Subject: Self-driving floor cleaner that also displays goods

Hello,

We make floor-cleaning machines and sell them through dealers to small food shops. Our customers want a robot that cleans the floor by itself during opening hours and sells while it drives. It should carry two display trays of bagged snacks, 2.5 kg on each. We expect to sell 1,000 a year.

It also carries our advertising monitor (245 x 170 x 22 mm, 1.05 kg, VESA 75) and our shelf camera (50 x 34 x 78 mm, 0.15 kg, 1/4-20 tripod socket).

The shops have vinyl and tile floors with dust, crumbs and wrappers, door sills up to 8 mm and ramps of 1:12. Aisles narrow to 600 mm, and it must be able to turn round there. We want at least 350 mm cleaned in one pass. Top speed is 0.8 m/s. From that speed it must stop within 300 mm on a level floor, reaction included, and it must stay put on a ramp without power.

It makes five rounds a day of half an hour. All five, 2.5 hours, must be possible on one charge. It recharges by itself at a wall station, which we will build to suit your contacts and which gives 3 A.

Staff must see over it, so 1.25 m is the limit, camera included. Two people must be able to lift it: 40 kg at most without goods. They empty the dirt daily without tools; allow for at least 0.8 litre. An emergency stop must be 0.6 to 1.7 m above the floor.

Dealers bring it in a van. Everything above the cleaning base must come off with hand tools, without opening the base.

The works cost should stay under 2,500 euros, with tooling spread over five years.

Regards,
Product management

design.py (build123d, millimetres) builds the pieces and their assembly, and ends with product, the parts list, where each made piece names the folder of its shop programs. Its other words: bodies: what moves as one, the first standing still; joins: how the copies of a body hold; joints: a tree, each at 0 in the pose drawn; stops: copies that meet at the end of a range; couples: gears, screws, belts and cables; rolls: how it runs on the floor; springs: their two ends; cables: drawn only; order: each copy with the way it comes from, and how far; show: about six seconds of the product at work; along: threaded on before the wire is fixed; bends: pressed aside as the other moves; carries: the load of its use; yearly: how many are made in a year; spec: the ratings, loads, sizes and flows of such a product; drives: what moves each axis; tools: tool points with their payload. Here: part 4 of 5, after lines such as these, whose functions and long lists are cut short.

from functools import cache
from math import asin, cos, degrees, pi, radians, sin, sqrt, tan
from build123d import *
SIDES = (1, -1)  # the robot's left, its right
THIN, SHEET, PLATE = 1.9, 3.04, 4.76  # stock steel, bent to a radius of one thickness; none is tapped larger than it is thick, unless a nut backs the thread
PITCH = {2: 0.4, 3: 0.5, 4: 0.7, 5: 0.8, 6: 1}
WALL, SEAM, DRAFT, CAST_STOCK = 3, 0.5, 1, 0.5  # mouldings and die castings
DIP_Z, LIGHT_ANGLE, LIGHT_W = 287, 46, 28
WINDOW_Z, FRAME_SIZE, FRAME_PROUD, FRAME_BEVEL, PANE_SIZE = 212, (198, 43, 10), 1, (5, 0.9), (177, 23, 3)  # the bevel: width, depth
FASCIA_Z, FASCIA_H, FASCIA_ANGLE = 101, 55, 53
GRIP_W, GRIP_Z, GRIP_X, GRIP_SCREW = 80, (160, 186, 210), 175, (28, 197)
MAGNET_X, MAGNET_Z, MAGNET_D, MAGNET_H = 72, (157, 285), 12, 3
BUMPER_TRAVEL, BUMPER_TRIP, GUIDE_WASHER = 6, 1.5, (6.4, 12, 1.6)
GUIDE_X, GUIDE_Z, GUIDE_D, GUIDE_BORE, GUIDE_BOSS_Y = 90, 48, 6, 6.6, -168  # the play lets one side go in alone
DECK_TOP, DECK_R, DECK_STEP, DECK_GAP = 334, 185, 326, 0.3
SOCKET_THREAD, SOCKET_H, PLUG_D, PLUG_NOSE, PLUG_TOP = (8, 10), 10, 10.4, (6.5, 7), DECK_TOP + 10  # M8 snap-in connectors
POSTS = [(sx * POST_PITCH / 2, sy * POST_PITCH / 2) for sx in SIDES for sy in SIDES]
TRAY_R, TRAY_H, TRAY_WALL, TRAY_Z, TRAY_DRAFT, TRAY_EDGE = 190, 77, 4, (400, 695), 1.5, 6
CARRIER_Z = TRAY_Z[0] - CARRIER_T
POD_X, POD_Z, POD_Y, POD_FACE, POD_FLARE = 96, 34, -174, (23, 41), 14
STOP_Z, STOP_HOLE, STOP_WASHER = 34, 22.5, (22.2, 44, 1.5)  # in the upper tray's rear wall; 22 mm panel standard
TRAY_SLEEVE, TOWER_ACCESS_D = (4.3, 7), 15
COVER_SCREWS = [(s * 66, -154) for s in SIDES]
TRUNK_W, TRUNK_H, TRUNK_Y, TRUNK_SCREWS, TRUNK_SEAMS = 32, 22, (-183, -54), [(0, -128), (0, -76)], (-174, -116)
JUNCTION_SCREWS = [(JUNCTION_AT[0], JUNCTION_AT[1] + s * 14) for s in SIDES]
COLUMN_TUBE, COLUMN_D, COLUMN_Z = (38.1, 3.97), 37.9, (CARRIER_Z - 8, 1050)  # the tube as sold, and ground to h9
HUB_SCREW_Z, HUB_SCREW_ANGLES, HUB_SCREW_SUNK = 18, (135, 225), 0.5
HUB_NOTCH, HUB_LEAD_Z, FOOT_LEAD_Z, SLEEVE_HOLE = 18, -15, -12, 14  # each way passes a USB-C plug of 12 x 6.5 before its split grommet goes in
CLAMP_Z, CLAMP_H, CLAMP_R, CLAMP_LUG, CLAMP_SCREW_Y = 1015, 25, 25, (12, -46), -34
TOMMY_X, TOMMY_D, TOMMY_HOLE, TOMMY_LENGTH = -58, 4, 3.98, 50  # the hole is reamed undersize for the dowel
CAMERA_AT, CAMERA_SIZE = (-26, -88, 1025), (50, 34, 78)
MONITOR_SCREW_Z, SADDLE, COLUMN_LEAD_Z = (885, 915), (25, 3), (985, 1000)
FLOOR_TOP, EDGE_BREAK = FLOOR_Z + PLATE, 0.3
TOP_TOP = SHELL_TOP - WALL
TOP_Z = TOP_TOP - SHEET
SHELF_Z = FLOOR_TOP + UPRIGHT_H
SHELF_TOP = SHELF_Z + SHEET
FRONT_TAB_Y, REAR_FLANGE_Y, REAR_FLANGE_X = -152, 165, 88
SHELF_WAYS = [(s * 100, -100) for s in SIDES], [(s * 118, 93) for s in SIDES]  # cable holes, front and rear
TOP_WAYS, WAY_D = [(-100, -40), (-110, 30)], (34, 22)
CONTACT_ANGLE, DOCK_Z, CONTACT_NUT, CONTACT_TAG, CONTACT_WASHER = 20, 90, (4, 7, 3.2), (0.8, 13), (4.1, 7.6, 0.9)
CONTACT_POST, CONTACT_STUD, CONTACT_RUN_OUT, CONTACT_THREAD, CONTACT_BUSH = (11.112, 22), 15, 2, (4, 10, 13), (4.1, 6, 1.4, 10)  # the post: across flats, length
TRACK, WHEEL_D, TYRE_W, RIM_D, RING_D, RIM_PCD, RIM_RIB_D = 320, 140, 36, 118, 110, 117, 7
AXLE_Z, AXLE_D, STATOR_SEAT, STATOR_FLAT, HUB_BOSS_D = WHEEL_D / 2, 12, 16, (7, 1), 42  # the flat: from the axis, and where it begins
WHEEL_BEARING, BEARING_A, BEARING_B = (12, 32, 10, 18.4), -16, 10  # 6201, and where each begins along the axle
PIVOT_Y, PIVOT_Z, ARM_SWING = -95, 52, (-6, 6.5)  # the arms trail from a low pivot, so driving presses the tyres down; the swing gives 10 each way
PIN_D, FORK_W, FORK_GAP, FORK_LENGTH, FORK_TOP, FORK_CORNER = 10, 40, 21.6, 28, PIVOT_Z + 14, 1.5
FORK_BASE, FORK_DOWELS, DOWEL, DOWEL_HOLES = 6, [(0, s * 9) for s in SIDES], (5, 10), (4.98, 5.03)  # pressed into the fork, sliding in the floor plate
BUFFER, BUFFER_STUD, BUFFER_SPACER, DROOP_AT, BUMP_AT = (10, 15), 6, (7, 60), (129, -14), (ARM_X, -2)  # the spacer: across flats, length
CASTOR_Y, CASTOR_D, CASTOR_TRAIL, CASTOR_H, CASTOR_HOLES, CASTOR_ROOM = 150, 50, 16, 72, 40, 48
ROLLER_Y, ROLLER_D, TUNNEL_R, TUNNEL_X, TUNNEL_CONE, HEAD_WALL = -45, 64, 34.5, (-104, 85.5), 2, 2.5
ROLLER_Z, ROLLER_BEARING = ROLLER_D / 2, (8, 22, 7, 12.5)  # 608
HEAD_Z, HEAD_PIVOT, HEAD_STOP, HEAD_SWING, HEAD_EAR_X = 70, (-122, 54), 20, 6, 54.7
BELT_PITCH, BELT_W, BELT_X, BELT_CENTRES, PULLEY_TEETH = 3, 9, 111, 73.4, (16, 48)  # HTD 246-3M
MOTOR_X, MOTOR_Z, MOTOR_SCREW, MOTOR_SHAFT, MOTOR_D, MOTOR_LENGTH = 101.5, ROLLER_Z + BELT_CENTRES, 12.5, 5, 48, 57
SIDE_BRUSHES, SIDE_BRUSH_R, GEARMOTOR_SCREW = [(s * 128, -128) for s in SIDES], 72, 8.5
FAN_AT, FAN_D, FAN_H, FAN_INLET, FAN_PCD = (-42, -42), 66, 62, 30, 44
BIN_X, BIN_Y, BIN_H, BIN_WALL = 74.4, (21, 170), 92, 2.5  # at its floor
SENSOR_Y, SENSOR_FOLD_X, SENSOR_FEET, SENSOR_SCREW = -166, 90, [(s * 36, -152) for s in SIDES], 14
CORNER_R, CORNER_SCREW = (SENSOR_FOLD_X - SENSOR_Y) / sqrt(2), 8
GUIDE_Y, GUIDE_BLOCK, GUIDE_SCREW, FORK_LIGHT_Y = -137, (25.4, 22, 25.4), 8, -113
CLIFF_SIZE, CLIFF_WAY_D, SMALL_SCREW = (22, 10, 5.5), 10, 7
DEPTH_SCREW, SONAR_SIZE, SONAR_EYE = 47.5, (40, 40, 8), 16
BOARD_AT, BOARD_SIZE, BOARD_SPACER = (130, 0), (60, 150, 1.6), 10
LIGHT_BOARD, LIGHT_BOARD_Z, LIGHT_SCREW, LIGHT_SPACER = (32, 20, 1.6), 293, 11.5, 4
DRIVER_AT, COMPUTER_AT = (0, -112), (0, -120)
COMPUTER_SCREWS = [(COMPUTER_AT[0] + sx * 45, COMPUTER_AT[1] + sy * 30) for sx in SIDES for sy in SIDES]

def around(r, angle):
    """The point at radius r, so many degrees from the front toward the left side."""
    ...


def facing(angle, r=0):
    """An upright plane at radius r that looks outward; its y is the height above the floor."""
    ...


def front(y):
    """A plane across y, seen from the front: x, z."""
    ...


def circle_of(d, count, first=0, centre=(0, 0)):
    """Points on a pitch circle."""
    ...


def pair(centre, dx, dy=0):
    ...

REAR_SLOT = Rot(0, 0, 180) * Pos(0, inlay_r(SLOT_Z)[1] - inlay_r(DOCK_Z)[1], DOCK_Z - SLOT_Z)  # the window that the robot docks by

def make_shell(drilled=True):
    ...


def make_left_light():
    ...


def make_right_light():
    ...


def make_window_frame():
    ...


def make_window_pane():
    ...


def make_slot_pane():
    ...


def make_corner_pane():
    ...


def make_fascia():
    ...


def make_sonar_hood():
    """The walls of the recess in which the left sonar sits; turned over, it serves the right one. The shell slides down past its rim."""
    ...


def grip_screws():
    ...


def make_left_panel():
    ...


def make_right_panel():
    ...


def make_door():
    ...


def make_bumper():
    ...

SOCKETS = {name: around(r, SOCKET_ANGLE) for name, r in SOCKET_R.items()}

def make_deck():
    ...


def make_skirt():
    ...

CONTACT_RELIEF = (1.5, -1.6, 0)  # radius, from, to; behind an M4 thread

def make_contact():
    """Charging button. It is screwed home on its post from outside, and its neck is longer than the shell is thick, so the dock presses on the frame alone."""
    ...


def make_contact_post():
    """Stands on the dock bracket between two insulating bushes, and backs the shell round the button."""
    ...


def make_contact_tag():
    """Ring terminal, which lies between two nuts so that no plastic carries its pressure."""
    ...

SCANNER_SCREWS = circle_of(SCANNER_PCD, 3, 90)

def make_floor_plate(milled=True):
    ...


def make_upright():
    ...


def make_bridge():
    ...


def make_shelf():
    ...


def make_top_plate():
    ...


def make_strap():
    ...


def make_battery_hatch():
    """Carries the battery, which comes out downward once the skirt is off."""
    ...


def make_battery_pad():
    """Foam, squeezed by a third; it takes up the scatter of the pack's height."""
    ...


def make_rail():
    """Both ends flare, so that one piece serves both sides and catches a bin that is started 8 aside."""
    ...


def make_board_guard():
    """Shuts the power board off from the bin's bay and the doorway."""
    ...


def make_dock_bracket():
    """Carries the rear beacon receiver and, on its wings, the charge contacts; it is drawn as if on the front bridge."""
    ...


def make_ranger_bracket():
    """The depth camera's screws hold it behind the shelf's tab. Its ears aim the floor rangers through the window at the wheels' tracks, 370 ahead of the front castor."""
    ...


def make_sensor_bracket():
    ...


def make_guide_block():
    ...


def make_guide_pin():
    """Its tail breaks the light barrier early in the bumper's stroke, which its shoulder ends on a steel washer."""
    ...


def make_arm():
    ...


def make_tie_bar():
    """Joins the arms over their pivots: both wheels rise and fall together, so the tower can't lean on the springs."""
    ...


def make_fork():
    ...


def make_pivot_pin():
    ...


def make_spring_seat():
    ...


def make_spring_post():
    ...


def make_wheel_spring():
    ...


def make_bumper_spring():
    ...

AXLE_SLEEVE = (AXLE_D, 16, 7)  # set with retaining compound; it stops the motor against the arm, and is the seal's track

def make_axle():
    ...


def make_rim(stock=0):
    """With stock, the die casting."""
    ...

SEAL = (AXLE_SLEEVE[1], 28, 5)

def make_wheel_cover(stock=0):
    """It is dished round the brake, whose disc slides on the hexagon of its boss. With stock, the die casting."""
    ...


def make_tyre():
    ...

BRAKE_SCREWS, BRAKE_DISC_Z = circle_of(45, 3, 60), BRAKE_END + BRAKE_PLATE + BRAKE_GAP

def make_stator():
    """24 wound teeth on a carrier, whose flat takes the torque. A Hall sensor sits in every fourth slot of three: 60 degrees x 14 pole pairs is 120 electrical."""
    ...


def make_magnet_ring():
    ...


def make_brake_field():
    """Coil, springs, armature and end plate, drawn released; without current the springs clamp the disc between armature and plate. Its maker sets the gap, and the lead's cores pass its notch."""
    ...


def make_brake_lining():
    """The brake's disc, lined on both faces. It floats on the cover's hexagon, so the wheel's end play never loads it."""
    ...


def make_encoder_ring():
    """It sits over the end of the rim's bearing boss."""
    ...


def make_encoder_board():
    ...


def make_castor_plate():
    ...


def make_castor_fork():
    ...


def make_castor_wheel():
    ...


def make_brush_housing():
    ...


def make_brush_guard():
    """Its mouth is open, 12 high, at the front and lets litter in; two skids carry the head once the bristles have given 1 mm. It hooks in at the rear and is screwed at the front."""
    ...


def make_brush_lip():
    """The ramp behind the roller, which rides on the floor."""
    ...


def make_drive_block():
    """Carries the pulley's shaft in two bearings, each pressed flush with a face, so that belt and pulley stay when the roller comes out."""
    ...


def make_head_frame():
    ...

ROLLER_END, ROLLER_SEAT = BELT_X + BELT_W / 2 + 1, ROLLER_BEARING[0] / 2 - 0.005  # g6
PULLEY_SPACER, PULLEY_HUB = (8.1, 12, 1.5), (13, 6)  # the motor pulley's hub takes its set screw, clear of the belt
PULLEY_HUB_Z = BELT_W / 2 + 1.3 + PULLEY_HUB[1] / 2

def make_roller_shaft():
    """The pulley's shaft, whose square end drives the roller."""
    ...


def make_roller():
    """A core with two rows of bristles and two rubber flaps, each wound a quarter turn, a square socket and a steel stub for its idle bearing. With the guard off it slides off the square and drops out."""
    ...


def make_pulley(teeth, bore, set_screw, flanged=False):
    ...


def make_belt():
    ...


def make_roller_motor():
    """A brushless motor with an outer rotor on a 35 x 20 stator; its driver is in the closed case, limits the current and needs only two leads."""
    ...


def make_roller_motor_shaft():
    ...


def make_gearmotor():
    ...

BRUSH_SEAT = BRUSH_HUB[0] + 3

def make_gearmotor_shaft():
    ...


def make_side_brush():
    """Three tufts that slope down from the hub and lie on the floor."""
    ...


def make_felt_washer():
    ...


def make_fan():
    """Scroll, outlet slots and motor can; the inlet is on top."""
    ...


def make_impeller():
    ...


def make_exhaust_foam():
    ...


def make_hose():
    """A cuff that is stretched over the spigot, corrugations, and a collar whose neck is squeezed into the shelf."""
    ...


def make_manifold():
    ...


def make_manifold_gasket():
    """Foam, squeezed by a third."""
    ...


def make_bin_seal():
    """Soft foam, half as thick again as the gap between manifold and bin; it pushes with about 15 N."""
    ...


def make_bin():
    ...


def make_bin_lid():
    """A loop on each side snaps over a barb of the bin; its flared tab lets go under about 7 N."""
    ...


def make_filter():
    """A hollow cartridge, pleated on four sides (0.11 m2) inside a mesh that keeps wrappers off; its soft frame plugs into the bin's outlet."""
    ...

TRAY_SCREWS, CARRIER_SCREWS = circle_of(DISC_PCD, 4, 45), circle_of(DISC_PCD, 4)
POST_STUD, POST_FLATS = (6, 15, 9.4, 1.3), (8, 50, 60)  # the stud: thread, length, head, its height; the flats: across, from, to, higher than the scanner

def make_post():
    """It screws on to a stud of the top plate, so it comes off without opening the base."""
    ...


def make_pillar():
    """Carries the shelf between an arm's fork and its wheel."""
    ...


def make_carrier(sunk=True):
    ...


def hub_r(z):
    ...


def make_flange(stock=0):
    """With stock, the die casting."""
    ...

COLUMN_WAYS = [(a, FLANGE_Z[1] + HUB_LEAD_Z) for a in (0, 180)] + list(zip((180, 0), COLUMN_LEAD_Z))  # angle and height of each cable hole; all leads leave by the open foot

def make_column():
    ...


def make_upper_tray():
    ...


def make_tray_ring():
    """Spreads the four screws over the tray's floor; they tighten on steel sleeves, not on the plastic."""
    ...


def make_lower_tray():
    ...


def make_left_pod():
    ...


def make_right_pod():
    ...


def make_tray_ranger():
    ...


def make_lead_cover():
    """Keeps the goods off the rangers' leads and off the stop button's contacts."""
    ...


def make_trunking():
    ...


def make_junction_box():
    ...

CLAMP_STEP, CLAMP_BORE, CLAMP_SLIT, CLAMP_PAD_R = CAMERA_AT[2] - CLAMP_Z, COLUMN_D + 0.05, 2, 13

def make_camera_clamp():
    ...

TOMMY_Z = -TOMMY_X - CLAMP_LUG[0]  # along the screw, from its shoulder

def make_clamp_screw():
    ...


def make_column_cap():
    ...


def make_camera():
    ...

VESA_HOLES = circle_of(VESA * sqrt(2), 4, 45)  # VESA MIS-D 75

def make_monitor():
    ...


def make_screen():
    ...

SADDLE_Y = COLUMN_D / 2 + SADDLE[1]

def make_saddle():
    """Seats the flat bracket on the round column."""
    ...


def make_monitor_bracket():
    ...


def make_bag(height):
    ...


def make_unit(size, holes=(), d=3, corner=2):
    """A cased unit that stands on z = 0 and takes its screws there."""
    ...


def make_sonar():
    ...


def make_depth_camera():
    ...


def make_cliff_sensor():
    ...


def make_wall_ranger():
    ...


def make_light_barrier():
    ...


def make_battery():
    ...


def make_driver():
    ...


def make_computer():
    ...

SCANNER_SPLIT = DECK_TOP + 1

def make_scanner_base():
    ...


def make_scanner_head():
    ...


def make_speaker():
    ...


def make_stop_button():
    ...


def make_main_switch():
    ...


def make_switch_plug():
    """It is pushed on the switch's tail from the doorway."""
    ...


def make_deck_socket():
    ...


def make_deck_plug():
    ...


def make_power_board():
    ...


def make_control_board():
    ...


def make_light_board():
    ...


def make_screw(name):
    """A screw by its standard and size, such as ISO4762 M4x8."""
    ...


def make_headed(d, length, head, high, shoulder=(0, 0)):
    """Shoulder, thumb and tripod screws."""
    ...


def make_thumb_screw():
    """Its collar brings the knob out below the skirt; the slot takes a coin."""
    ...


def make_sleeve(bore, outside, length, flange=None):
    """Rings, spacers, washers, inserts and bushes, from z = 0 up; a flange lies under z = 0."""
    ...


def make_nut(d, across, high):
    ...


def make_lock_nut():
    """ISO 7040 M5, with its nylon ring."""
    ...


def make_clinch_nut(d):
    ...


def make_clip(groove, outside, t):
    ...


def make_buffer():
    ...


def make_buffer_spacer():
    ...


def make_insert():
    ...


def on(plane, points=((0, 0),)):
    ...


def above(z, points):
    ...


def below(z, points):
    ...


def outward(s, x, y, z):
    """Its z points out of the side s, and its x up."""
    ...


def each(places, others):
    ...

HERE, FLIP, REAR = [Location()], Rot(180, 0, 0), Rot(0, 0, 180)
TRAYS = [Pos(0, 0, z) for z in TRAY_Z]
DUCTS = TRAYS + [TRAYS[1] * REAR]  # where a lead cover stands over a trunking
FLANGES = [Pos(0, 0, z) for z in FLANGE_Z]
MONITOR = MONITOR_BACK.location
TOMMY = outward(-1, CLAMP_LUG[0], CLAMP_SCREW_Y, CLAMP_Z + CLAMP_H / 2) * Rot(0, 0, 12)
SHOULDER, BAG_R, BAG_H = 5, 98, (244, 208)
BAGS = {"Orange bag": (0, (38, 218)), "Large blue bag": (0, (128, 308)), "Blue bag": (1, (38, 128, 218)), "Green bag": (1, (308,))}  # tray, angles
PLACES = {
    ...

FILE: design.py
    "Fascia": HERE, "Window frame": HERE, "Window pane": HERE, "Slot pane": [*HERE, REAR_SLOT], "Left light": [Rot(0, 0, LIGHT_ANGLE)], "Right light": [Rot(0, 0, -LIGHT_ANGLE)],
    "Corner pane": [Pos(0, 0, FASCIA_Z) * Rot(0, 90 - 90 * s, 0) for s in SIDES],
    "Left panel": HERE, "Right panel": HERE, "Grip screw": [outward(s, GRIP_X, *at) for s in SIDES for at in grip_screws()],
    "Grip nut": [outward(s, GRIP_X - WALL - SHEET, *at) * FLIP for s in SIDES for at in grip_screws()],
    "Door": HERE, "Door magnet": [place * FLIP for place in on(front(REAR_FLANGE_Y), [(s * MAGNET_X, z) for s in SIDES for z in MAGNET_Z])],
    # tower
    "Post": above(TOP_TOP, POSTS), "Post stud": below(TOP_Z, POSTS), "Carrier": [Pos(0, 0, CARRIER_Z)], "Carrier screw": above(TRAY_Z[0], CARRIER_SCREWS), "Tower screw": above(TRAY_Z[0], POSTS),
    "Flange": FLANGES, "Hub screw": each(FLANGES, [facing(a, hub_r(HUB_SCREW_Z) - HUB_SCREW_SUNK).location * Pos(0, HUB_SCREW_Z) for a in HUB_SCREW_ANGLES]), "Column": HERE,
    "Grommet": [facing(a, COLUMN_D / 2).location * Pos(0, z) * FLIP for a, z in COLUMN_WAYS] + below(DECK_TOP, SOCKETS.values()),
    "Lower tray": TRAYS[:1], "Upper tray": TRAYS[1:], "Lower tray screw": above(TRAY_Z[0] + TRAY_WALL + THIN, TRAY_SCREWS), "Upper tray screw": above(TRAY_Z[1] + TRAY_WALL + THIN, TRAY_SCREWS),
    "Tray ring": each(TRAYS, [Pos(0, 0, TRAY_WALL)]), "Tray sleeve": each(TRAYS, above(0, TRAY_SCREWS)), "Tray plug": above(TRAY_Z[0], POSTS),
    "Left pod": TRAYS, "Right pod": TRAYS, "Tray ranger": each(TRAYS, [Location(), Pos(-2 * POD_X, 0)]),
    "Lead cover": DUCTS, "Cover screw": each(DUCTS, below(0, COVER_SCREWS)), "Cover nut": each(DUCTS, above(TRAY_WALL + THIN, COVER_SCREWS)),
    "Trunking": DUCTS, "Trunking screw": each(DUCTS, above(TRAY_WALL, TRUNK_SCREWS)),
    "Junction box": TRAYS[:1], "Junction screw": above(TRAY_Z[0] + TRAY_WALL, JUNCTION_SCREWS),
    "Saddle": [Pos(0, 0, z) for z in MONITOR_SCREW_Z], "Monitor bracket": HERE, "Column screw": [place * FLIP for place in on(front(SADDLE_Y + SHEET), [(0, z) for z in MONITOR_SCREW_Z])],
    "Monitor": [MONITOR], "Screen": [MONITOR], "Monitor screw": each([MONITOR], above(SHEET, VESA_HOLES)),
    "Camera clamp": [Pos(0, 0, CLAMP_Z)], "Clamp screw": [TOMMY], "Tommy bar": [TOMMY * Pos(-TOMMY_LENGTH + 8, 0, TOMMY_Z) * Rot(0, 90, 0)],
    "Camera": [Pos(*CAMERA_AT)], "Tripod screw": below(CLAMP_Z, [CAMERA_AT[:2]]), "Column cap": [Pos(0, 0, COLUMN_Z[1])],
    **{name: [Pos(*around(BAG_R, a), TRAY_Z[tray] + TRAY_WALL) * Rot(0, 0, a) for a in angles] for name, (tray, angles) in BAGS.items()},
}

# Machine screws that join metal to metal are fitted with thread-locker; none is used next to ABS or polycarbonate, which it cracks.
SCREWS = {
    "Foot screw": "ISO7380 M4x10", "Shelf screw": "ISO7380 M4x8", "Plate screw": "ISO7380 M4x8", "Bridge screw": "ISO4762 M4x8", "Castor screw": "ISO7380 M5x12", "Strap screw": "ISO4762 M4x6", "Hatch screw": "ISO7380 M4x8",
    "Rim screw": "ISO4762 M3x10", "Pinch screw": "ISO4762 M5x25", "Axle set screw": "ISO4026 M5x6", "Fork screw": "ISO7380 M5x16", "Spring screw": "ISO7380 M5x16",
    "Housing screw": "TAPPING 3.5x13", "Pulley set screw": "ISO4026 M4x8", "Motor set screw": "ISO4026 M3x4", "Motor screw": "ISO7380 M3x6", "Gearmotor screw": "ISO7380 M3x10", "Brush screw": "ISO7380 M3x8", "Fan screw": "ISO7380 M3x8",
    "Manifold screw": "ISO7380 M3x8", "Rail screw": "ISO7380 M3x6", "Guide screw": "ISO4762 M4x30", "Barrier screw": "ISO7380 M3x10", "Cliff screw": "ISO7380 M3x10",
    "Bracket screw": "ISO7380 M3x6", "Sensor screw": "ISO7380 M3x6", "Depth camera screw": "ISO7380 M4x10", "Board screw": "ISO4762 M3x16", "Light screw": "ISO4762 M3x10",
    "Driver screw": "ISO7380 M3x6", "Computer screw": "ISO7380 M3x8", "Scanner screw": "ISO7380 M3x8", "Speaker screw": "ISO7380 M3x6", "Skirt screw": "ISO7380 M4x8",
    "Shell screw": "ISO7380 M3x6", "Deck screw": "ISO7380 M3x6", "Grip screw": "ISO7380 M4x8", "Carrier screw": "ISO10642 M5x12", "Tower screw": "ISO10642 M6x16",
    "Hub screw": "ISO10642 M4x10", "Lower tray screw": "ISO7380 M4x20", "Upper tray screw": "ISO7380 M4x12", "Cover screw": "ISO7380 M3x8", "Trunking screw": "TAPPING 2.9x13",
    "Junction screw": "ISO10642 M3x10", "Column screw": "ISO7380 M4x10", "Monitor screw": "ISO7380 M4x8",
    "Brake screw": "ISO7380 M3x8", "Tie screw": "ISO4762 M6x30", "Drive block screw": "ISO7380 M4x10", "Board guard screw": "ISO7380 M3x6",
    "Pillar screw": "ISO7380 M6x12", "Buffer screw": "ISO7380 M4x10", "Ranger screw": "ISO7380 M3x6", "Dock screw": "ISO7380 M3x8",
}


def copies(name, piece=None):
    """All copies of a piece, in their places; a screw is known by its name."""
    piece = piece or make_screw(SCREWS[name])
    return [place * piece for place in PLACES[name]]


if __name__ == "__main__":
    assembly = Compound(children=[
        *copies("Floor plate", make_floor_plate()),  # Floor plate
        *copies("Shelf", make_shelf()),  # Shelf
        *copies("Top plate", make_top_plate()),  # Top plate
        *copies("Upright", make_upright()),  # Upright
        *copies("Pillar", make_pillar()),  # Pillar
        *copies("Pillar screw"),  # Pillar screw
        *copies("Castor bridge", make_bridge()),  # Castor bridge
        *copies("Foot screw"),  # Foot screw
        *copies("Shelf screw"),  # Shelf screw
        *copies("Plate screw"),  # Plate screw
        *copies("Bridge screw"),  # Bridge screw
        *copies("Castor plate", make_castor_plate()),  # Castor plate
        *copies("Castor fork", make_castor_fork()),  # Castor fork
        *copies("Castor wheel", make_castor_wheel()),  # Castor wheel
        *copies("Castor screw"),  # Castor screw
        *copies("Castor nut", make_lock_nut()),  # Castor nut
        *copies("Front grommet", make_sleeve(WAY_D[0] - 5, WAY_D[0] + 0.8, SHEET + 1, WAY_D[0] + 4)),  # Front grommet
        *copies("Plate grommet", make_sleeve(WAY_D[1] - 5, WAY_D[1] + 0.6, SHEET + 1, WAY_D[1] + 4)),  # Plate grommet
        *copies("Battery", make_battery()),  # Battery
        *copies("Battery hatch", make_battery_hatch()),  # Battery hatch
        *copies("Hatch screw"),  # Hatch screw
        *copies("Battery pad", make_battery_pad()),  # Battery pad
        *copies("Battery strap", make_strap()),  # Battery strap
        *copies("Strap screw"),  # Strap screw
        *copies("Axle", make_axle()),  # Axle
        *copies("Stator", make_stator()),  # Stator
        *copies("Encoder board", make_encoder_board()),  # Encoder board
        *copies("Brake field", make_brake_field()),  # Brake field
        *copies("Brake lining", make_brake_lining()),  # Brake lining
        *copies("Brake screw"),  # Brake screw
        *copies("Rim", make_rim()),  # Rim
        *copies("Magnet ring", make_magnet_ring()),  # Magnet ring
        *copies("Wheel cover", make_wheel_cover()),  # Wheel cover
        *copies("Encoder ring", make_encoder_ring()),  # Encoder ring
        *copies("Tyre", make_tyre()),  # Tyre
        *copies("Wheel bearing inner", make_sleeve(WHEEL_BEARING[0], WHEEL_BEARING[3], WHEEL_BEARING[2])),  # Wheel bearing inner
        *copies("Wheel bearing outer", make_sleeve(WHEEL_BEARING[3] + 0.1, *WHEEL_BEARING[1:3])),  # Wheel bearing outer
        *copies("Axle seal", make_sleeve(*SEAL)),  # Axle seal
        *copies("Axle sleeve", make_sleeve(*AXLE_SLEEVE)),  # Axle sleeve
        *copies("Rim screw"),  # Rim screw
        *copies("Arm", make_arm()),  # Arm
        *copies("Tie bar", make_tie_bar()),  # Tie bar
        *copies("Tie screw"),  # Tie screw
        *copies("Pinch screw"),  # Pinch screw
        *copies("Axle set screw"),  # Axle set screw
        *copies("Arm bush", make_sleeve(PIN_D + 0.03, AXLE_D + 0.03, 8, 18)),  # Arm bush
        *copies("Fork", make_fork()),  # Fork
        *copies("Fork screw"),  # Fork screw
        *copies("Fork dowel", make_sleeve(0, DOWEL[0] + 0.005, DOWEL[1])),  # Fork dowel
        *copies("Pivot pin", make_pivot_pin()),  # Pivot pin
        *copies("Pivot clip", make_clip(8, 16, 1)),  # Pivot clip
        *copies("Spring seat", make_spring_seat()),  # Spring seat
        *copies("Wheel spring", make_wheel_spring()),  # Wheel spring
        *copies("Spring post", make_spring_post()),  # Spring post
        *copies("Spring screw"),  # Spring screw
        *copies("Buffer", make_buffer()),  # Buffer
        *copies("Buffer spacer", make_buffer_spacer()),  # Buffer spacer
        *copies("Buffer screw"),  # Buffer screw
        *copies("Head frame", make_head_frame()),  # Head frame
        *copies("Brush housing", make_brush_housing()),  # Brush housing
        *copies("Brush guard", make_brush_guard()),  # Brush guard
        *copies("Brush lip", make_brush_lip()),  # Brush lip
        *copies("Drive block", make_drive_block()),  # Drive block
        *copies("Drive block screw"),  # Drive block screw
        *copies("Housing screw"),  # Housing screw
        *copies("Guard insert", make_insert()),  # Guard insert
        *copies("Thumb screw", make_thumb_screw()),  # Thumb screw
        *copies("Head bush", make_sleeve(6.04, 8.03, THIN + 0.1, 12)),  # Head bush
        *copies("Shoulder screw", make_headed(5, 9.5, 10, 4.5, (5.98, SHOULDER))),  # Shoulder screw
        *copies("Shoulder nut", make_lock_nut()),  # Shoulder nut
        *copies("Roller shaft", make_roller_shaft()),  # Roller shaft
        *copies("Roller", make_roller()),  # Roller
        *copies("Roller pulley", make_pulley(PULLEY_TEETH[1], ROLLER_BEARING[0] + 0.02, 4)),  # Roller pulley
        *copies("Pulley spacer", make_sleeve(*PULLEY_SPACER)),  # Pulley spacer
        *copies("Belt", make_belt()),  # Belt
        *copies("Pulley set screw"),  # Pulley set screw
        *copies("Motor set screw"),  # Motor set screw
        *copies("Roller bearing inner", make_sleeve(ROLLER_BEARING[0], ROLLER_BEARING[3], ROLLER_BEARING[2])),  # Roller bearing inner
        *copies("Roller bearing outer", make_sleeve(ROLLER_BEARING[3] + 0.1, *ROLLER_BEARING[1:3])),  # Roller bearing outer
        *copies("Roller motor", make_roller_motor()),  # Roller motor
        *copies("Roller motor shaft", make_roller_motor_shaft()),  # Roller motor shaft
        *copies("Motor pulley", make_pulley(PULLEY_TEETH[0], MOTOR_SHAFT + 0.02, 3, flanged=True)),  # Motor pulley
        *copies("Motor screw"),  # Motor screw
        *copies("Gearmotor", make_gearmotor()),  # Gearmotor
        *copies("Gearmotor screw"),  # Gearmotor screw
        *copies("Felt washer", make_felt_washer()),  # Felt washer
        *copies("Gearmotor shaft", make_gearmotor_shaft()),  # Gearmotor shaft
        *copies("Side brush", make_side_brush()),  # Side brush
        *copies("Brush screw"),  # Brush screw
        *copies("Hose", make_hose()),  # Hose
        *copies("Fan", make_fan()),  # Fan
        *copies("Impeller", make_impeller()),  # Impeller
        *copies("Exhaust foam", make_exhaust_foam()),  # Exhaust foam
        *copies("Fan screw"),  # Fan screw
        *copies("Manifold gasket", make_manifold_gasket()),  # Manifold gasket
        *copies("Manifold", make_manifold()),  # Manifold
        *copies("Manifold screw"),  # Manifold screw
        *copies("Bin seal", make_bin_seal()),  # Bin seal
        *copies("Bin rail", make_rail()),  # Bin rail
        *copies("Rail screw"),  # Rail screw
        *copies("Bin", make_bin()),  # Bin
        *copies("Bin lid", make_bin_lid()),  # Bin lid
        *copies("Filter", make_filter()),  # Filter
        *copies("Bumper", make_bumper()),  # Bumper
        *copies("Bumper insert", make_insert()),  # Bumper insert
        *copies("Guide pin", make_guide_pin()),  # Guide pin
        *copies("Bumper spring", make_bumper_spring()),  # Bumper spring
        *copies("Guide clip", make_clip(5, 11, 0.7)),  # Guide clip
        *copies("Guide washer", make_sleeve(*GUIDE_WASHER)),  # Guide washer
        *copies("Guide block", make_guide_block()),  # Guide block
        *copies("Guide screw"),  # Guide screw
        *copies("Light barrier", make_light_barrier()),  # Light barrier
        *copies("Barrier screw"),  # Barrier screw
        *copies("Cliff sensor", make_cliff_sensor()),  # Cliff sensor
        *copies("Cliff screw"),  # Cliff screw
        *copies("Floor grommet", make_sleeve(CLIFF_WAY_D - 4, CLIFF_WAY_D + 0.3, PLATE + 1, CLIFF_WAY_D + 4)),  # Floor grommet
        *copies("Ranger bracket", make_ranger_bracket()),  # Ranger bracket
        *copies("Floor ranger", make_unit((22, 10, 8), pair((0, 0), SMALL_SCREW))),  # Floor ranger
        *copies("Ranger screw"),  # Ranger screw
        *copies("Sensor bracket", make_sensor_bracket()),  # Sensor bracket
        *copies("Dock bracket", make_dock_bracket()),  # Dock bracket
        *copies("Bracket screw"),  # Bracket screw
        *copies("Dock screw"),  # Dock screw
        *copies("Sonar", make_sonar()),  # Sonar
        *copies("Sonar hood", make_sonar_hood()),  # Sonar hood
        *copies("Dock receiver", make_unit((56, 14, 22), pair((0, 0), SENSOR_SCREW))),  # Dock receiver
        *copies("Corner ranger", make_unit((24, 18, 10), pair((0, 0), CORNER_SCREW))),  # Corner ranger
        *copies("Sensor screw"),  # Sensor screw
        *copies("Depth camera", make_depth_camera()),  # Depth camera
        *copies("Depth camera screw"),  # Depth camera screw
        *copies("Wall ranger", make_wall_ranger()),  # Wall ranger
        *copies("Power board", make_power_board()),  # Power board
        *copies("Control board", make_control_board()),  # Control board
        *copies("Board spacer", make_sleeve(3.2, 6, BOARD_SPACER)),  # Board spacer
        *copies("Board screw"),  # Board screw
        *copies("Board guard", make_board_guard()),  # Board guard
        *copies("Board guard screw"),  # Board guard screw
        *copies("Light board", make_light_board()),  # Light board
        *copies("Light spacer", make_sleeve(3.2, 6, LIGHT_SPACER)),  # Light spacer
        *copies("Light screw"),  # Light screw
        *copies("Wheel driver", make_driver()),  # Wheel driver
        *copies("Driver screw"),  # Driver screw
        *copies("Computer", make_computer()),  # Computer
        *copies("Computer screw"),  # Computer screw
        *copies("Scanner base", make_scanner_base()),  # Scanner base
        *copies("Scanner head", make_scanner_head()),  # Scanner head
        *copies("Scanner screw"),  # Scanner screw
        *copies("Speaker", make_speaker()),  # Speaker
        *copies("Speaker screw"),  # Speaker screw
        *copies("Stop button", make_stop_button()),  # Stop button
        *copies("Stop washer", make_sleeve(*STOP_WASHER)),  # Stop washer
        *copies("Stop nut", make_nut(22, 25, 3)),  # Stop nut
        *copies("Main switch", make_main_switch()),  # Main switch
        *copies("Switch nut", make_nut(16, 19, 3)),  # Switch nut
        *copies("Switch plug", make_switch_plug()),  # Switch plug
        *copies("Deck socket", make_deck_socket()),  # Deck socket
        *copies("Socket nut", make_nut(SOCKET_THREAD[0], 10, 3)),  # Socket nut
        *copies("Deck plug", make_deck_plug()),  # Deck plug
        *copies("Skirt", make_skirt()),  # Skirt
        *copies("Skirt screw"),  # Skirt screw
        *copies("Charge contact", make_contact()),  # Charge contact
        *copies("Contact post", make_contact_post()),  # Contact post
        *copies("Contact bush", make_sleeve(*CONTACT_BUSH)),  # Contact bush
        *copies("Contact nut", make_nut(*CONTACT_NUT)),  # Contact nut
        *copies("Contact tag", make_contact_tag()),  # Contact tag
        *copies("Contact washer", make_sleeve(*CONTACT_WASHER)),  # Contact washer
        *copies("Shell", make_shell()),  # Shell
        *copies("Shell screw"),  # Shell screw
        *copies("Deck", make_deck()),  # Deck
        *copies("Deck screw"),  # Deck screw
        *copies("Fascia", make_fascia()),  # Fascia
        *copies("Window frame", make_window_frame()),  # Window frame
        *copies("Window pane", make_window_pane()),  # Window pane
        *copies("Slot pane", make_slot_pane()),  # Slot pane
        *copies("Left light", make_left_light()),  # Left light
        *copies("Right light", make_right_light()),  # Right light
        *copies("Corner pane", make_corner_pane()),  # Corner pane
        *copies("Left panel", make_left_panel()),  # Left panel
        *copies("Right panel", make_right_panel()),  # Right panel
        *copies("Grip screw"),  # Grip screw
        *copies("Grip nut", make_clinch_nut(4)),  # Grip nut
        *copies("Door", make_door()),  # Door
        *copies("Door magnet", make_sleeve(0, MAGNET_D, MAGNET_H)),  # Door magnet
        *copies("Post", make_post()),  # Post
        *copies("Post stud", make_headed(*POST_STUD)),  # Post stud
        *copies("Carrier", make_carrier()),  # Carrier
        *copies("Carrier screw"),  # Carrier screw
        *copies("Tower screw"),  # Tower screw
        *copies("Flange", make_flange()),  # Flange
        *copies("Hub screw"),  # Hub screw
        *copies("Column", make_column()),  # Column
        *copies("Grommet", make_sleeve(SLEEVE_HOLE - 3.5, SLEEVE_HOLE + 0.3, 6.5, SLEEVE_HOLE + 3)),  # Grommet
        *copies("Lower tray", make_lower_tray()),  # Lower tray
        *copies("Upper tray", make_upper_tray()),  # Upper tray
        *copies("Tray ring", make_tray_ring()),  # Tray ring
        *copies("Tray sleeve", make_sleeve(*TRAY_SLEEVE, TRAY_WALL)),  # Tray sleeve
        *copies("Tray plug", make_sleeve(0, TOWER_ACCESS_D + 0.3, TRAY_WALL)),  # Tray plug
        *copies("Lower tray screw"),  # Lower tray screw
        *copies("Upper tray screw"),  # Upper tray screw
        *copies("Left pod", make_left_pod()),  # Left pod
        *copies("Right pod", make_right_pod()),  # Right pod
        *copies("Tray ranger", make_tray_ranger()),  # Tray ranger
        *copies("Lead cover", make_lead_cover()),  # Lead cover
        *copies("Cover screw"),  # Cover screw
        *copies("Cover nut", make_clinch_nut(3)),  # Cover nut
        *copies("Trunking", make_trunking()),  # Trunking
        *copies("Trunking screw"),  # Trunking screw
        *copies("Junction box", make_junction_box()),  # Junction box
        *copies("Junction screw"),  # Junction screw
        *copies("Saddle", make_saddle()),  # Saddle
        *copies("Monitor bracket", make_monitor_bracket()),  # Monitor bracket
        *copies("Column screw"),  # Column screw
        *copies("Monitor", make_monitor()),  # Monitor
        *copies("Screen", make_screen()),  # Screen
        *copies("Monitor screw"),  # Monitor screw
        *copies("Camera clamp", make_camera_clamp()),  # Camera clamp
        *copies("Clamp screw", make_clamp_screw()),  # Clamp screw
        *copies("Tommy bar", make_sleeve(0, TOMMY_D + 0.005, TOMMY_LENGTH)),  # Tommy bar
        *copies("Camera", make_camera()),  # Camera
        *copies("Tripod screw", make_headed(6.35, 16, 14, 4)),  # Tripod screw
        *copies("Column cap", make_column_cap()),  # Column cap
        *copies("Orange bag", make_bag(BAG_H[0])),  # Orange bag
        *copies("Large blue bag", make_bag(BAG_H[0])),  # Large blue bag
        *copies("Blue bag", make_bag(BAG_H[1])),  # Blue bag
        *copies("Green bag", make_bag(BAG_H[1])),  # Green bag
    ])

# ---------------------------------------------------------------- The product

def every(*names):
    return [f"{name}-{k + 1}" for name in names for k in range(len(PLACES[name]))]


def half(k, *names):
    """The first or the second half of each piece's copies: left or right, front or rear, lower or upper."""
    return [copy for name in names for copy in every(name)[k * len(PLACES[name]) // 2:(k + 1) * len(PLACES[name]) // 2]]


def made(name, material, finish, **more):
    return {name: {"folder": name.lower().replace(" ", "_"), "material": material, "finish": finish, **more}}


def bought(name, what, finish=None, grams=None, **more):
    return {name: {"bought": what, **({"finish": finish} if finish else {}), **({"grams": grams} if grams else {}), **more}}


def tapped(points, d, z0, z1, male=False, pitch=None):
    return [{"male": male, "d": d, "pitch": pitch or PITCH[d], "from": [*at, z0], "to": [*at, z1]} for at in points]


def radial(d, r, length, z=0):
    return [{"male": False, "d": d, "pitch": PITCH[d], "from": [r, 0, z], "to": [r + length, 0, z]}]


WHITE, BLACK, GREY, ZINC, COATED = "#ecebe6 plastic", "#26282a plastic", "#45484a plastic", "zinc steel", "dark grey paint"
STEEL, MILD, ALUMINIUM, DIE_CAST, BAR = "steel DC01", "mild steel S235", "aluminium 6061-T6", "aluminium A380", "free-cutting steel 11SMnPb30"
CENTRE = [(0, 0)]
CASTOR = "swivel castor 50 mm 250 N, polyurethane wheel"
HUB_MOTOR = "frameless brushless outrunner motor 24 V 100 W, 3 N m, 110 mm, with Hall sensors"
BRAKE = "spring-applied flat brake 24 V 7 W, 3 N m, 92 mm, with floating two-faced disc"
BRUSH_MOTOR = "brushless outer-rotor motor 48 x 57 with built-in driver, 24 V 40 W 3000 rpm, anticlockwise"
GEARMOTOR = "geared DC motor 25 mm, 24 V 5 W, 40:1"
BLOWER = "brushless vacuum fan motor 24 V 80 W 18000 rpm with driver"
SCANNER = "360 degree laser scanner 12 m with its motor, 5 V 2.5 W"
DISPLAY = "10.1 inch signage monitor 12 V 6 W, VESA 75"

PIECES = {
    **made("Floor plate", MILD, ZINC), **made("Shelf", MILD, ZINC), **made("Top plate", MILD, ZINC), **made("Upright", MILD, ZINC), **made("Battery hatch", MILD, ZINC),
    **made("Castor bridge", MILD, ZINC), **made("Battery strap", STEEL, ZINC), **made("Bin rail", STEEL, ZINC), **made("Sensor bracket", STEEL, ZINC),
    **made("Head frame", STEEL, ZINC), **made("Lead cover", STEEL, "white paint"), **made("Monitor bracket", MILD, "white paint"),
    **made("Carrier", MILD, "white paint"), **made("Flange", DIE_CAST, COATED), **made("Column", "stainless steel 304", "stainless steel"),
    **made("Post", BAR, "blackened steel"), **made("Camera clamp", ALUMINIUM, "black anodised aluminium", threads=[{"male": False, "d": 6, "pitch": 1, "from": [x, CLAMP_SCREW_Y, CLAMP_H / 2], "to": [CLAMP_LUG[0], CLAMP_SCREW_Y, CLAMP_H / 2]} for x in (CLAMP_SLIT / 2,)]),
    **made("Clamp screw", "stainless steel 303", "stainless steel", threads=tapped(CENTRE, 6, -24, -4, True)),
    **made("Axle", "steel C45", "blackened steel"), **made("Rim", DIE_CAST, "aluminium"), **made("Wheel cover", DIE_CAST, "aluminium"), **made("Tyre", "rubber NR", "dark grey rubber"),
    **made("Arm", ALUMINIUM, "aluminium"), **made("Fork", ALUMINIUM, "aluminium"), **made("Pivot pin", "stainless steel 303", "stainless steel"),
    **made("Spring seat", "acetal (POM)", "white plastic"), **made("Spring post", "acetal (POM)", "white plastic"), **made("Wheel spring", "spring steel", "steel"),
    **made("Guide block", "acetal (POM)", "white plastic"), **made("Guide pin", "stainless steel 303", "stainless steel"), **made("Bumper spring", "stainless steel 304", "stainless steel"),
    **made("Roller shaft", "stainless steel 303", "stainless steel"), **made("Brush housing", "ABS", GREY), **made("Brush guard", "ABS", GREY),
    **made("Manifold", "ABS", GREY), **made("Bin", "PC", "clear"), **made("Bin lid", "PC", "clear"),
    **made("Manifold gasket", "foam", "dark grey foam"), **made("Bin seal", "foam", "dark grey foam"), **made("Battery pad", "foam", "dark grey foam"),
    **made("Shell", "ABS", WHITE), **made("Skirt", "ABS", WHITE), **made("Deck", "ABS", BLACK), **made("Door", "ABS", GREY), **made("Bumper", "ABS", "#383b3a plastic"),
    **made("Left panel", "ABS", WHITE), **made("Right panel", "ABS", WHITE), **made("Fascia", "ABS", WHITE), **made("Window frame", "ABS", "#6f9cc0 plastic"),
    **made("Window pane", "PC", "#1d2326 plastic"), **made("Slot pane", "PC", "#1d2326 plastic"), **made("Corner pane", "PC", "#1d2326 plastic"),
    **made("Left light", "PC", "#7dff96 plastic"), **made("Right light", "PC", "#7dff96 plastic"), **made("Charge contact", "brass C360", "nickel", threads=tapped(CENTRE, 4, -8, CONTACT_RELIEF[1], True)),
    **made("Lower tray", "ABS", WHITE), **made("Upper tray", "ABS", WHITE), **made("Left pod", "ABS", WHITE), **made("Right pod", "ABS", WHITE), **made("Trunking", "ABS", WHITE),
    **made("Power board", "FR4", "green"), **made("Control board", "FR4", "green"), **made("Light board", "FR4", "green"),
    **made("Tie bar", ALUMINIUM, "aluminium"), **made("Drive block", ALUMINIUM, "aluminium"), **made("Brush lip", "rubber NBR", "black rubber"),
    **made("Dock bracket", MILD, ZINC), **made("Board guard", "aluminium 5052-H32", "aluminium"), **made("Tray ring", STEEL, "white paint"),
    **made("Pillar", BAR, "blackened steel"), **made("Ranger bracket", STEEL, ZINC), **made("Sonar hood", "ABS", "#8a8978 plastic"),
    **made("Contact post", "brass C360", "nickel", threads=tapped(CENTRE, 4, CONTACT_POST[1], CONTACT_POST[1] - CONTACT_THREAD[1]) + tapped(CENTRE, 4, -CONTACT_STUD, -CONTACT_RUN_OUT, True)),
    **{name: {"bought": size} for name, size in SCREWS.items()},
    **bought("Brake field", BRAKE, "blackened steel", 290, threads=tapped(BRAKE_SCREWS, 3, 1, -5)), **bought("Brake lining", BRAKE, "#5a4a3c plastic", 25),
    **bought("Axle sleeve", "hardened steel sleeve 12 x 16 x 7", "steel", 5, material="bearing steel 100Cr6"), **bought("Fork dowel", "hardened dowel pin ISO 8734, 5 m6 x 10", "steel", 1.5, material="bearing steel 100Cr6"),
    **bought("Pulley spacer", "steel spacer ring 8 x 12 x 1.5", "steel", 0.7), **bought("Guide washer", "ISO7089 M6"), **bought("Tray sleeve", "steel spacer 4.3 x 7 x 4", ZINC, 0.8),
    **bought("Contact tag", "ring terminal M4 for 1.5 mm2", "tin", 0.6, material="copper"), **bought("Contact washer", "spring lock washer DIN 127 M4", ZINC, 0.2),
    **bought("Stop washer", "yellow rubber backing ring for a 22 mm stop button", "yellow rubber", 2, material="rubber NBR"), **bought("Tray plug", "flush rubber plug for a 15 mm hole", "white rubber", 0.8, material="rubber EPDM"),
    **bought("Castor plate", CASTOR, ZINC, 120), **bought("Castor fork", CASTOR, ZINC, 110), **bought("Castor wheel", CASTOR, "light grey plastic", 45),
    **bought("Battery", "LiFePO4 battery pack 25.6 V 20 Ah with protection board, thermistor and XT60 socket", "#2a5db0 plastic", 5500),
    **bought("Stator", HUB_MOTOR, "copper", 820), **bought("Magnet ring", HUB_MOTOR, "blackened steel", 190),
    **bought("Encoder board", "ring encoder read head 1024 counts, 5 V", "green plastic", 6), **bought("Encoder ring", "magnetic encoder ring 33 x 44", "dark grey plastic", 15),
    **bought("Wheel bearing inner", "BEARING 6201"), **bought("Wheel bearing outer", "BEARING 6201"), **bought("Roller bearing inner", "BEARING 608"), **bought("Roller bearing outer", "BEARING 608"),
    **bought("Axle seal", "radial lip seal 16 x 28 x 5", "black rubber", 5, material="rubber NBR"),
    **bought("Arm bush", "flanged polymer plain bearing 10 x 12 x 9", "dark grey plastic", 1, material="acetal (POM)"), **bought("Head bush", "flanged polymer plain bearing 6 x 8 x 3", "dark grey plastic", 0.2, material="acetal (POM)"),
    **bought("Pivot clip", "DIN6799 8"), **bought("Guide clip", "DIN6799 5"), **bought("Guard insert", "INSERT M4x6"), **bought("Bumper insert", "INSERT M4x6"),
    **bought("Buffer", "rubber buffer 10 x 15 with M4 stud", "black rubber", 2.5, material="rubber NR", threads=tapped(CENTRE, 4, 0, -BUFFER_STUD, True)),
    **bought("Buffer spacer", "hexagon spacer M4 x 60, tapped at both ends", ZINC, 18, threads=tapped(CENTRE, 4, 0, 10) + tapped(CENTRE, 4, BUFFER_SPACER[1], BUFFER_SPACER[1] - 10)),
    **bought("Thumb screw", "knurled thumb screw M4x8 with collar and slotted 16 mm knob", ZINC, 15, threads=tapped(CENTRE, 4, 0, -8, True)),
    **bought("Shoulder screw", "shoulder screw 6 x 5, M5", "blackened steel", 5, threads=tapped(CENTRE, 5, 0, -9.5, True)),
    **bought("Roller", "roller brush 64 x 178, nylon bristles and rubber flaps, square socket and steel stub", "#d9622b plastic", 170, material="PP"),
    **bought("Roller pulley", "timing pulley HTD 3M 48 teeth", "aluminium", 42, threads=radial(4, ROLLER_SEAT, 16)), **bought("Motor pulley", "timing pulley HTD 3M 16 teeth, flanged, with hub", "aluminium", 5, threads=radial(3, MOTOR_SHAFT / 2, 4, PULLEY_HUB_Z)),
    **bought("Belt", "timing belt HTD 246-3M-9", "black rubber", 6, material="rubber CR"),
    **bought("Roller motor", BRUSH_MOTOR, ZINC, 315, threads=tapped(pair((0, 0), 0, MOTOR_SCREW), 3, 0, -6)), **bought("Roller motor shaft", BRUSH_MOTOR, "steel", 5),
    **bought("Gearmotor", GEARMOTOR, ZINC, 90, threads=tapped(pair((0, 0), GEARMOTOR_SCREW), 3, 0, 6)), **bought("Gearmotor shaft", GEARMOTOR, "steel", 6, threads=tapped(CENTRE, 3, BRUSH_SEAT, BRUSH_SEAT + 8)),
    **bought("Side brush", "three-arm side brush 144 mm, nylon bristles", "#77797c plastic", 12, material="PA6"), **bought("Felt washer", "felt washer 6 x 11 x 2.5", "light grey felt", 0.1, material="felt"),
    **bought("Hose", "corrugated suction hose 32 mm with cuff and collar", "black rubber", 30, material="TPE"),
    **bought("Fan", BLOWER, "black plastic", 260, threads=tapped(circle_of(FAN_PCD, 3, 90), 3, 0, -6)), **bought("Impeller", BLOWER, "aluminium", 40),
    **bought("Exhaust foam", "open-cell foam filter sleeve 64 x 78 x 28", "dark grey foam", 2, material="foam"),
    **bought("Filter", "pleated filter cartridge 52 x 42 x 120 with mesh sleeve, in a rubber frame", "white plastic", 45, material="TPE"),
    **bought("Light barrier", "slotted light barrier 8 mm, 3.3 V", "black plastic", 4, threads=tapped(pair((0, 0), SMALL_SCREW), 3, 0, 6)),
    **bought("Cliff sensor", "infrared cliff sensor 3.3 V", "black plastic", 4),
    **bought("Floor ranger", "infrared distance sensor 0.1 to 0.8 m, 3.3 V", "black plastic", 4, threads=tapped(pair((0, 0), SMALL_SCREW), 3, 0, 6)),
    **bought("Sonar", "ultrasonic range sensor 40 kHz, 3.3 V", "#55544a plastic", 25, threads=tapped(pair((0, 0), SENSOR_SCREW), 3, 0, 6)),
    **bought("Dock receiver", "infrared dock beacon sensor 3.3 V", "black plastic", 15, threads=tapped(pair((0, 0), SENSOR_SCREW), 3, 0, 6)),
    **bought("Corner ranger", "time-of-flight range sensor 3.3 V", "black plastic", 6, threads=tapped(pair((0, 0), CORNER_SCREW), 3, 0, 6)),
    **bought("Wall ranger", "infrared wall range sensor 3.3 V", "#1d2326 plastic", 14, material="ABS"), **bought("Tray ranger", "infrared range sensor 5 V", "#1d2326 plastic", 4, material="ABS"),
    **bought("Depth camera", "stereo depth camera, USB 5 V 3 W", "black plastic", 110, threads=tapped(pair((0, 0), DEPTH_SCREW), 4, 0, 8)),
    **bought("Board spacer", "nylon spacer 3.2 x 6 x 10", "white plastic", 0.3, material="PA6"), **bought("Light spacer", "nylon spacer 3.2 x 6 x 4", "white plastic", 0.1, material="PA6"),
    **bought("Wheel driver", "two-axis brushless servo driver 24 V, 2 x 15 A, CAN, with safe torque off and two brake outputs", "black anodised aluminium", 330),
    **bought("Computer", "fanless navigation computer 12 V 10 W with radio", "black anodised aluminium", 420, threads=tapped([(x - COMPUTER_AT[0], y - COMPUTER_AT[1]) for x, y in COMPUTER_SCREWS], 3, 0, 6)),
    **bought("Scanner base", SCANNER, "black plastic", 120, threads=tapped(SCANNER_SCREWS, 3, TOP_TOP, TOP_TOP + 6)), **bought("Scanner head", SCANNER, "black plastic", 70),
    **bought("Speaker", "loudspeaker 45 mm, 8 ohm 2 W", "black plastic", 45),
    **bought("Stop button", "emergency stop button 22 mm, latching, two channels, 24 V 3 A", "red plastic", 55, threads=tapped(CENTRE, 22, 0, -14, True, 1)), **bought("Stop nut", "panel nut M22x1", "nickel", 4, threads=tapped(CENTRE, 22, 0, 3, False, 1)),
    **bought("Main switch", "latching push switch 16 mm, 36 V 5 A", "stainless steel", 18, threads=tapped(CENTRE, 16, 0, -12, True, 1)), **bought("Switch nut", "panel nut M16x1", "nickel", 3, threads=tapped(CENTRE, 16, 0, 3, False, 1)),
    **bought("Switch plug", "plug-on socket for a 16 mm switch", "blue plastic", 3, material="PA6"), **bought("Contact bush", "insulating shoulder washer M4, 6 x 10", "black plastic", 0.2, material="PA6-GF30"),
    **bought("Deck socket", "M8 snap-in panel socket IP65, 30 V 3 A; 3, 4 and 5 poles", "nickel", 5, threads=tapped(CENTRE, SOCKET_THREAD[0], 0, -SOCKET_THREAD[1], True, 0.5)),
    **bought("Socket nut", "panel nut M8x0.5", "nickel", 1, threads=tapped(CENTRE, SOCKET_THREAD[0], 0, 3, False, 0.5)),
    **bought("Deck plug", "moulded M8 snap-in plug IP65, 30 V 3 A; 3, 4 and 5 poles", "black plastic", 4, material="TPU"),
    **bought("Post stud", "self-clinching stud M6 x 15 with raised head", ZINC, 4, threads=tapped(CENTRE, POST_STUD[0], -SHEET, -POST_STUD[1], True)),
    **bought("Castor nut", "ISO7040 M5"), **bought("Shoulder nut", "ISO7040 M5"), **bought("Grip nut", "CLINCH M4"), **bought("Cover nut", "CLINCH M3"),
    **bought("Front grommet", "open rubber grommet for a 34 mm hole", "black rubber", 2, material="rubber EPDM"), **bought("Plate grommet", "open rubber grommet for a 22 mm hole", "black rubber", 1, material="rubber EPDM"),
    **bought("Floor grommet", "split rubber grommet for a 10 mm hole", "black rubber", 0.3, material="rubber EPDM"),
    **bought("Contact nut", "ISO4032 M4"), **bought("Door magnet", "MAGNET 12x3"), **bought("Tommy bar", "hardened dowel pin ISO 8734, 4 m6 x 50", "steel", 5, material="bearing steel 100Cr6"),
    **bought("Junction box", "cased USB and sensor hub 12 V 1 W", "#dddbd0 plastic", 60, threads=tapped(JUNCTION_SCREWS, 3, 0, -8)),
    **bought("Monitor", DISPLAY, "#dcdad6 plastic", 900, threads=tapped(VESA_HOLES, 4, 0, -8)), **bought("Screen", DISPLAY, "#14161a plastic", 150),
    **bought("Camera", "shelf camera, USB 5 V 2 W, 1/4-20 tripod socket", "white plastic", 150, threads=tapped(CENTRE, 6.35, 0, 8, False, 1.27)),
    **bought("Tripod screw", "tripod screw 1/4-20 x 16", "blackened steel", 8, threads=tapped(CENTRE, 6.35, 0, -16, True, 1.27)),
    **bought("Saddle", "saddle washer 25 x 4.5 for 38 mm tube", "white plastic", 2, material="PA6-GF30"), **bought("Grommet", "split rubber grommet for a 14 mm hole", "black rubber", 0.4, material="rubber EPDM"), **bought("Column cap", "soft tube cap 38 mm", "black plastic", 9, material="TPE"),
    **{name: {"bought": "bag of crisps", "finish": colour + " plastic", "material": "PP", "grams": 90, "prop": True} for name, colour in zip(BAGS, ("#d08a2e", "#8db4cc", "#8db4d8", "#6fa544"))},
}

SIDE_NAMES, END_NAMES, TRAY_COPIES = ("left", "right"), ("front", "rear"), every("Lower tray", "Upper tray")
BODIES = {
    "chassis": ["Floor plate-1"],
    "swing axle": every("Arm", "Tie bar", "Tie screw", "Arm bush", "Pinch screw", "Axle set screw", "Spring seat", "Axle", "Axle sleeve", "Stator", "Brake field", "Brake screw", "Encoder board", "Wheel bearing inner"),
    **{f"{side} wheel": half(k, "Rim", "Magnet ring", "Wheel cover", "Brake lining", "Encoder ring", "Tyre", "Wheel bearing outer", "Axle seal", "Rim screw") for k, side in enumerate(SIDE_NAMES)},
    **{f"{side} brush": half(k, "Gearmotor shaft", "Side brush", "Brush screw") for k, side in enumerate(SIDE_NAMES)},
    **{f"{end} swivel": half(k, "Castor fork") for k, end in enumerate(END_NAMES)},
    **{f"{end} castor": half(k, "Castor wheel") for k, end in enumerate(END_NAMES)},
    "brush head": every("Head frame", "Brush housing", "Brush guard", "Brush lip", "Drive block", "Drive block screw", "Housing screw", "Guard insert", "Thumb screw", "Head bush", "Roller bearing outer", "Roller motor", "Motor screw", "Belt"),
    "roller": every("Roller shaft", "Roller", "Roller pulley", "Pulley spacer", "Pulley set screw", "Roller bearing inner"),
    "roller motor": every("Roller motor shaft", "Motor pulley", "Motor set screw"),
    "fan": every("Impeller"), "scanner": every("Scanner head"),
    "bumper": every("Bumper", "Bumper insert", "Guide pin", "Guide clip"),
    "bin": every("Bin", "Bin lid", "Filter"), "door": every("Door", "Door magnet"),
}


def joined(how, *pairs):
    """Joins each copy of the first piece to the copy of the second that it lies on."""
    return [[copy, every(other)[k * len(PLACES[other]) // len(PLACES[name])], how] for name, other in pairs for k, copy in enumerate(every(name))]


JOINS = [
    *joined("press", ("Stator", "Axle"), ("Fork dowel", "Fork"), ("Axle seal", "Wheel cover"), ("Arm bush", "Arm"), ("Spring seat", "Arm"), ("Head bush", "Head frame"),
            ("Guard insert", "Brush housing"), ("Bumper insert", "Bumper"), ("Tray plug", "Lower tray"), ("Switch plug", "Main switch"),
            ("Exhaust foam", "Fan"), ("Filter", "Bin"), ("Tommy bar", "Clamp screw"), ("Column cap", "Column"),
            ("Grip nut", "Shelf"), ("Post stud", "Top plate"), ("Cover nut", "Lead cover"), ("Front grommet", "Shelf"), ("Floor grommet", "Floor plate"), ("Hose", "Shelf")),
    *[[copy, plate, "press"] for copy, plate in zip(every("Plate grommet"), ["Shelf-1"] * len(SHELF_WAYS[1]) + ["Top plate-1"] * len(TOP_WAYS) + ["Board guard-1"])],
    *[[copy, wall, "press"] for copy, wall in zip(every("Grommet"), ["Column-1"] * len(COLUMN_WAYS) + ["Deck-1"] * len(SOCKETS))],
    ["Roller bearing inner-1", "Roller-1", "press"], *[[copy, "Drive block-1", "press"] for copy in every("Roller bearing outer")[1:]],
    *[[f"Wheel bearing outer-{2 * k + n}", f"{seat}-{k + 1}", "press"] for k in (0, 1) for n, seat in ((1, "Wheel cover"), (2, "Rim"))],
    *joined("glue", ("Axle sleeve", "Axle"), ("Magnet ring", "Rim"), ("Tyre", "Rim"), ("Encoder ring", "Rim"), ("Sonar hood", "Sonar"), ("Brush lip", "Brush guard"), ("Encoder board", "Stator"), ("Bin seal", "Manifold"), ("Battery pad", "Battery strap"), ("Door magnet", "Door"),
            ("Fascia", "Shell"), ("Window frame", "Shell"), ("Window pane", "Shell"), ("Slot pane", "Shell"), ("Corner pane", "Shell"), ("Left light", "Shell"), ("Right light", "Shell")),
    *[[pod, TRAY_COPIES[k], "glue"] for k in (0, 1) for pod in half(k, "Left pod", "Right pod")],
    *[[f"Wall ranger-{k + 1}", f"{side} panel-1", "glue"] for k, side in enumerate(("Left", "Right"))],
    *[[f"Tray ranger-{2 * k + n}", f"{side} pod-{k + 1}", "glue"] for k in (0, 1) for n, side in ((1, "Left"), (2, "Right"))],
    *joined("clamp", ("Axle", "Arm"), ("Camera clamp", "Column")), *joined("snap", ("Bin lid", "Bin"), ("Deck plug", "Deck socket")),
    *[[copy, TRAY_COPIES[tray], "rests"] for name, (tray, _) in BAGS.items() for copy in every(name)],
]

X, Y, Z = [1, 0, 0], [0, 1, 0], [0, 0, 1]


def hinge(name, carrier, at, axis, **more):
    return {"name": name, "type": "hinge", "on": carrier, "moves": name, "at": list(at), "axis": axis, **more}


JOINTS = [
    hinge("swing axle", "chassis", (0, PIVOT_Y, PIVOT_Z), X, range=list(ARM_SWING)),
    *[hinge(f"{side} wheel", "swing axle", (s * TRACK / 2, 0, AXLE_Z), X) for s, side in zip(SIDES, SIDE_NAMES)],
    *[hinge(f"{end} swivel", "chassis", (0, -s * CASTOR_Y, CASTOR_H - 8), Z) for s, end in zip(SIDES, END_NAMES)],
    *[hinge(f"{end} castor", f"{end} swivel", (0, CASTOR_TRAIL - s * CASTOR_Y, CASTOR_D / 2), X) for s, end in zip(SIDES, END_NAMES)],
    hinge("brush head", "chassis", (0, *HEAD_PIVOT), X, range=[-HEAD_SWING, HEAD_SWING], holds_by="load"),  # it floats: its own weight keeps bristles and skids on the floor
    hinge("roller", "brush head", (0, ROLLER_Y, ROLLER_Z), X), hinge("roller motor", "brush head", (MOTOR_X, ROLLER_Y, MOTOR_Z), X),
    *[hinge(f"{side} brush", "chassis", (*at, FLOOR_TOP), Z) for at, side in zip(SIDE_BRUSHES, SIDE_NAMES)],
    hinge("fan", "chassis", (*FAN_AT, SHELF_Z - 30), Z), hinge("scanner", "chassis", (0, 0, SCANNER_SPLIT), Z),
    {"name": "bumper", "type": "slide", "on": "chassis", "moves": "bumper", "at": [0, GUIDE_Y, GUIDE_Z], "axis": Y, "range": [0, BUMPER_TRAVEL]},
    {"name": "door", "type": "slide", "on": "chassis", "moves": "door", "at": [0, REAR_FLANGE_Y, WINDOW_Z], "axis": Y, "range": [0, 260], "loose": True},  # four magnets hold it, and a hand pulls it off
    {"name": "bin", "type": "slide", "on": "chassis", "moves": "bin", "at": [0, BIN_Y[0], SHELF_TOP], "axis": Y, "range": [0, 185], "comes_out": True},
]


def put(copies, way=Z, travel=400):
    return {"put": copies if isinstance(copies, list) else [copies], "from": [round(v, 4) for v in way], "travel": travel}


def back(way):
    return [-v for v in way]


def axial(copies, sign=1, travel=30):
    """Steps that bring copies in along their own axes; those that come the same way go in together."""
    ways = {}
    for copy in copies:
        name, number = copy.rsplit("-", 1)
        ways.setdefault(tuple(round(sign * v, 4) + 0 for v in Plane(PLACES[name][int(number) - 1]).z_dir), []).append(copy)
    return [put(batch, way, travel) for way, batch in ways.items()]


def screw_in(*names):
    return [step for name in names for step in axial(every(name))]


def group(name, first, *steps):
    return {"group": name, "steps": [{"put": first if isinstance(first, list) else [first]}, *steps]}


def drive_module(k):
    side, out, n = SIDE_NAMES[k], [SIDES[k], 0, 0], k + 1
    inboard, outboard = ([f"Wheel bearing {ring_}-{2 * k + j}" for ring_ in ("inner", "outer")] for j in (1, 2))
    return [
        group(f"{side} rim", f"Rim-{n}", put(outboard, back(out), 60), put(f"Magnet ring-{n}", back(out), 60), put(f"Encoder ring-{n}", back(out), 60), put(f"Tyre-{n}", out, 60)),
        group(f"{side} cover", f"Wheel cover-{n}", put(inboard, out, 40), put(f"Axle seal-{n}", back(out), 40)),
        group(f"{side} stator", f"Stator-{n}", put(half(k, "Brake field", "Brake lining"), back(out), 40), *axial(half(k, "Brake screw")), put(f"Encoder board-{n}", out, 40)),
        group(f"{side} hub motor", f"Axle-{n}", put(f"@{side} stator", out, 60), put(f"@{side} rim", out, 80), put(f"@{side} cover", back(out), 80), *axial(half(k, "Rim screw")), put(f"Axle sleeve-{n}", back(out), 40)),
        group(f"{side} fork", f"Fork-{n}", put(half(k, "Fork dowel"), back(Z), 20)),
        group(f"{side} drive", f"Arm-{n}", *axial(half(k, "Arm bush"), -1), put(f"Spring seat-{n}", Z, 30), put(f"@{side} fork", back(Z), 70), put(f"Pivot pin-{n}", out, 60), put(f"Pivot clip-{n}", Z, 30),
              put(f"@{side} hub motor", out, 60), *axial(half(k, "Axle set screw")), *axial(half(k, "Pinch screw"), travel=40)),
        put(f"@{side} drive"), *axial(half(k, "Fork screw")),
    ]


def castor(k):
    return [group(f"{END_NAMES[k]} bridge", f"Castor bridge-{k + 1}", put(half(k, "Castor plate", "Castor fork", "Castor wheel"), back(Z), 100), *axial(half(k, "Castor screw")), *axial(half(k, "Castor nut"), travel=8)), put(f"@{END_NAMES[k]} bridge")]


def duct(k):
    """The k-th trunking, and the lead cover over it."""
    trunking_screws, nuts, screws = (every(name)[2 * k:2 * k + 2] for name in ("Trunking screw", "Cover nut", "Cover screw"))
    return [group(f"lead cover {k + 1}", f"Lead cover-{k + 1}", *axial(nuts, travel=10)), put(f"@lead cover {k + 1}", list(Plane(DUCTS[k]).y_dir), 50), *axial(screws), put(f"Trunking-{k + 1}", back(Z), 60), *axial(trunking_screws)]


def tray(k):
    lower = [put("Junction box-1", back(Z), 60), *screw_in("Junction screw")]
    upper = [*axial(["Stop washer-1"]), *axial(["Stop button-1"], travel=60), *axial(["Stop nut-1"], travel=40), *duct(2)]
    return group(f"tray {k + 1}", TRAY_COPIES[k], put(half(k, "Left pod", "Right pod"), back(Y), 60), put(half(k, "Tray ranger"), back(Y), 40), *duct(k), *(upper if k else lower))


def roller_bearing(n):
    return [f"Roller bearing {ring_}-{n}" for ring_ in ("inner", "outer")]


ORDER = [
    {"put": ["Floor plate-1"]}, put(half(0, "Buffer") + every("Floor grommet")), *castor(0), *castor(1), *screw_in("Bridge screw"), *drive_module(0), *drive_module(1),
    group("roller drive", "Drive block-1", put(roller_bearing(2), X, 30), put(roller_bearing(3), X, 20), put("Roller shaft-1", back(X), 40), put("Pulley spacer-1", X, 30), put("Roller pulley-1", X, 30), *screw_in("Pulley set screw")),
    group("roller", "Roller-1", put(roller_bearing(1), back(X), 30)),
    group("brush motor", every("Roller motor", "Roller motor shaft"), put("Motor pulley-1", X, 30), *screw_in("Motor set screw")),
    group("brush guard", "Brush guard-1", put("Brush lip-1", Z, 50)),
    group("brush head", "Head frame-1", *axial(every("Head bush"), -1, 20), put("Brush housing-1", back(Z), 100), put(every("Guard insert"), back(Z), 30), *screw_in("Housing screw"),
          put("@roller drive", back(Z), 80), *screw_in("Drive block screw"), put("@brush motor", Z, 60), *screw_in("Motor screw"),
          {"put": ["Belt-1"], "in_place": "wound"}),  # looped over both pulleys while the motor is loose in its slots
    put("@brush head"), *screw_in("Shoulder screw"), *axial(every("Shoulder nut"), travel=8),
    put(every("Cliff sensor"), back(Z), 40), *screw_in("Cliff screw"), put(every("Guide block", "Light barrier")), *screw_in("Guide screw", "Barrier screw"),
    group("bumper", "Bumper-1", put(every("Bumper insert"), Y, 30), put(every("Guide pin"), Y, 30), put(every("Bumper spring"), Y, 60), put(every("Guide washer"), Y, 60)),
    put("@bumper", back(Y), 200), put(every("Guide clip")),
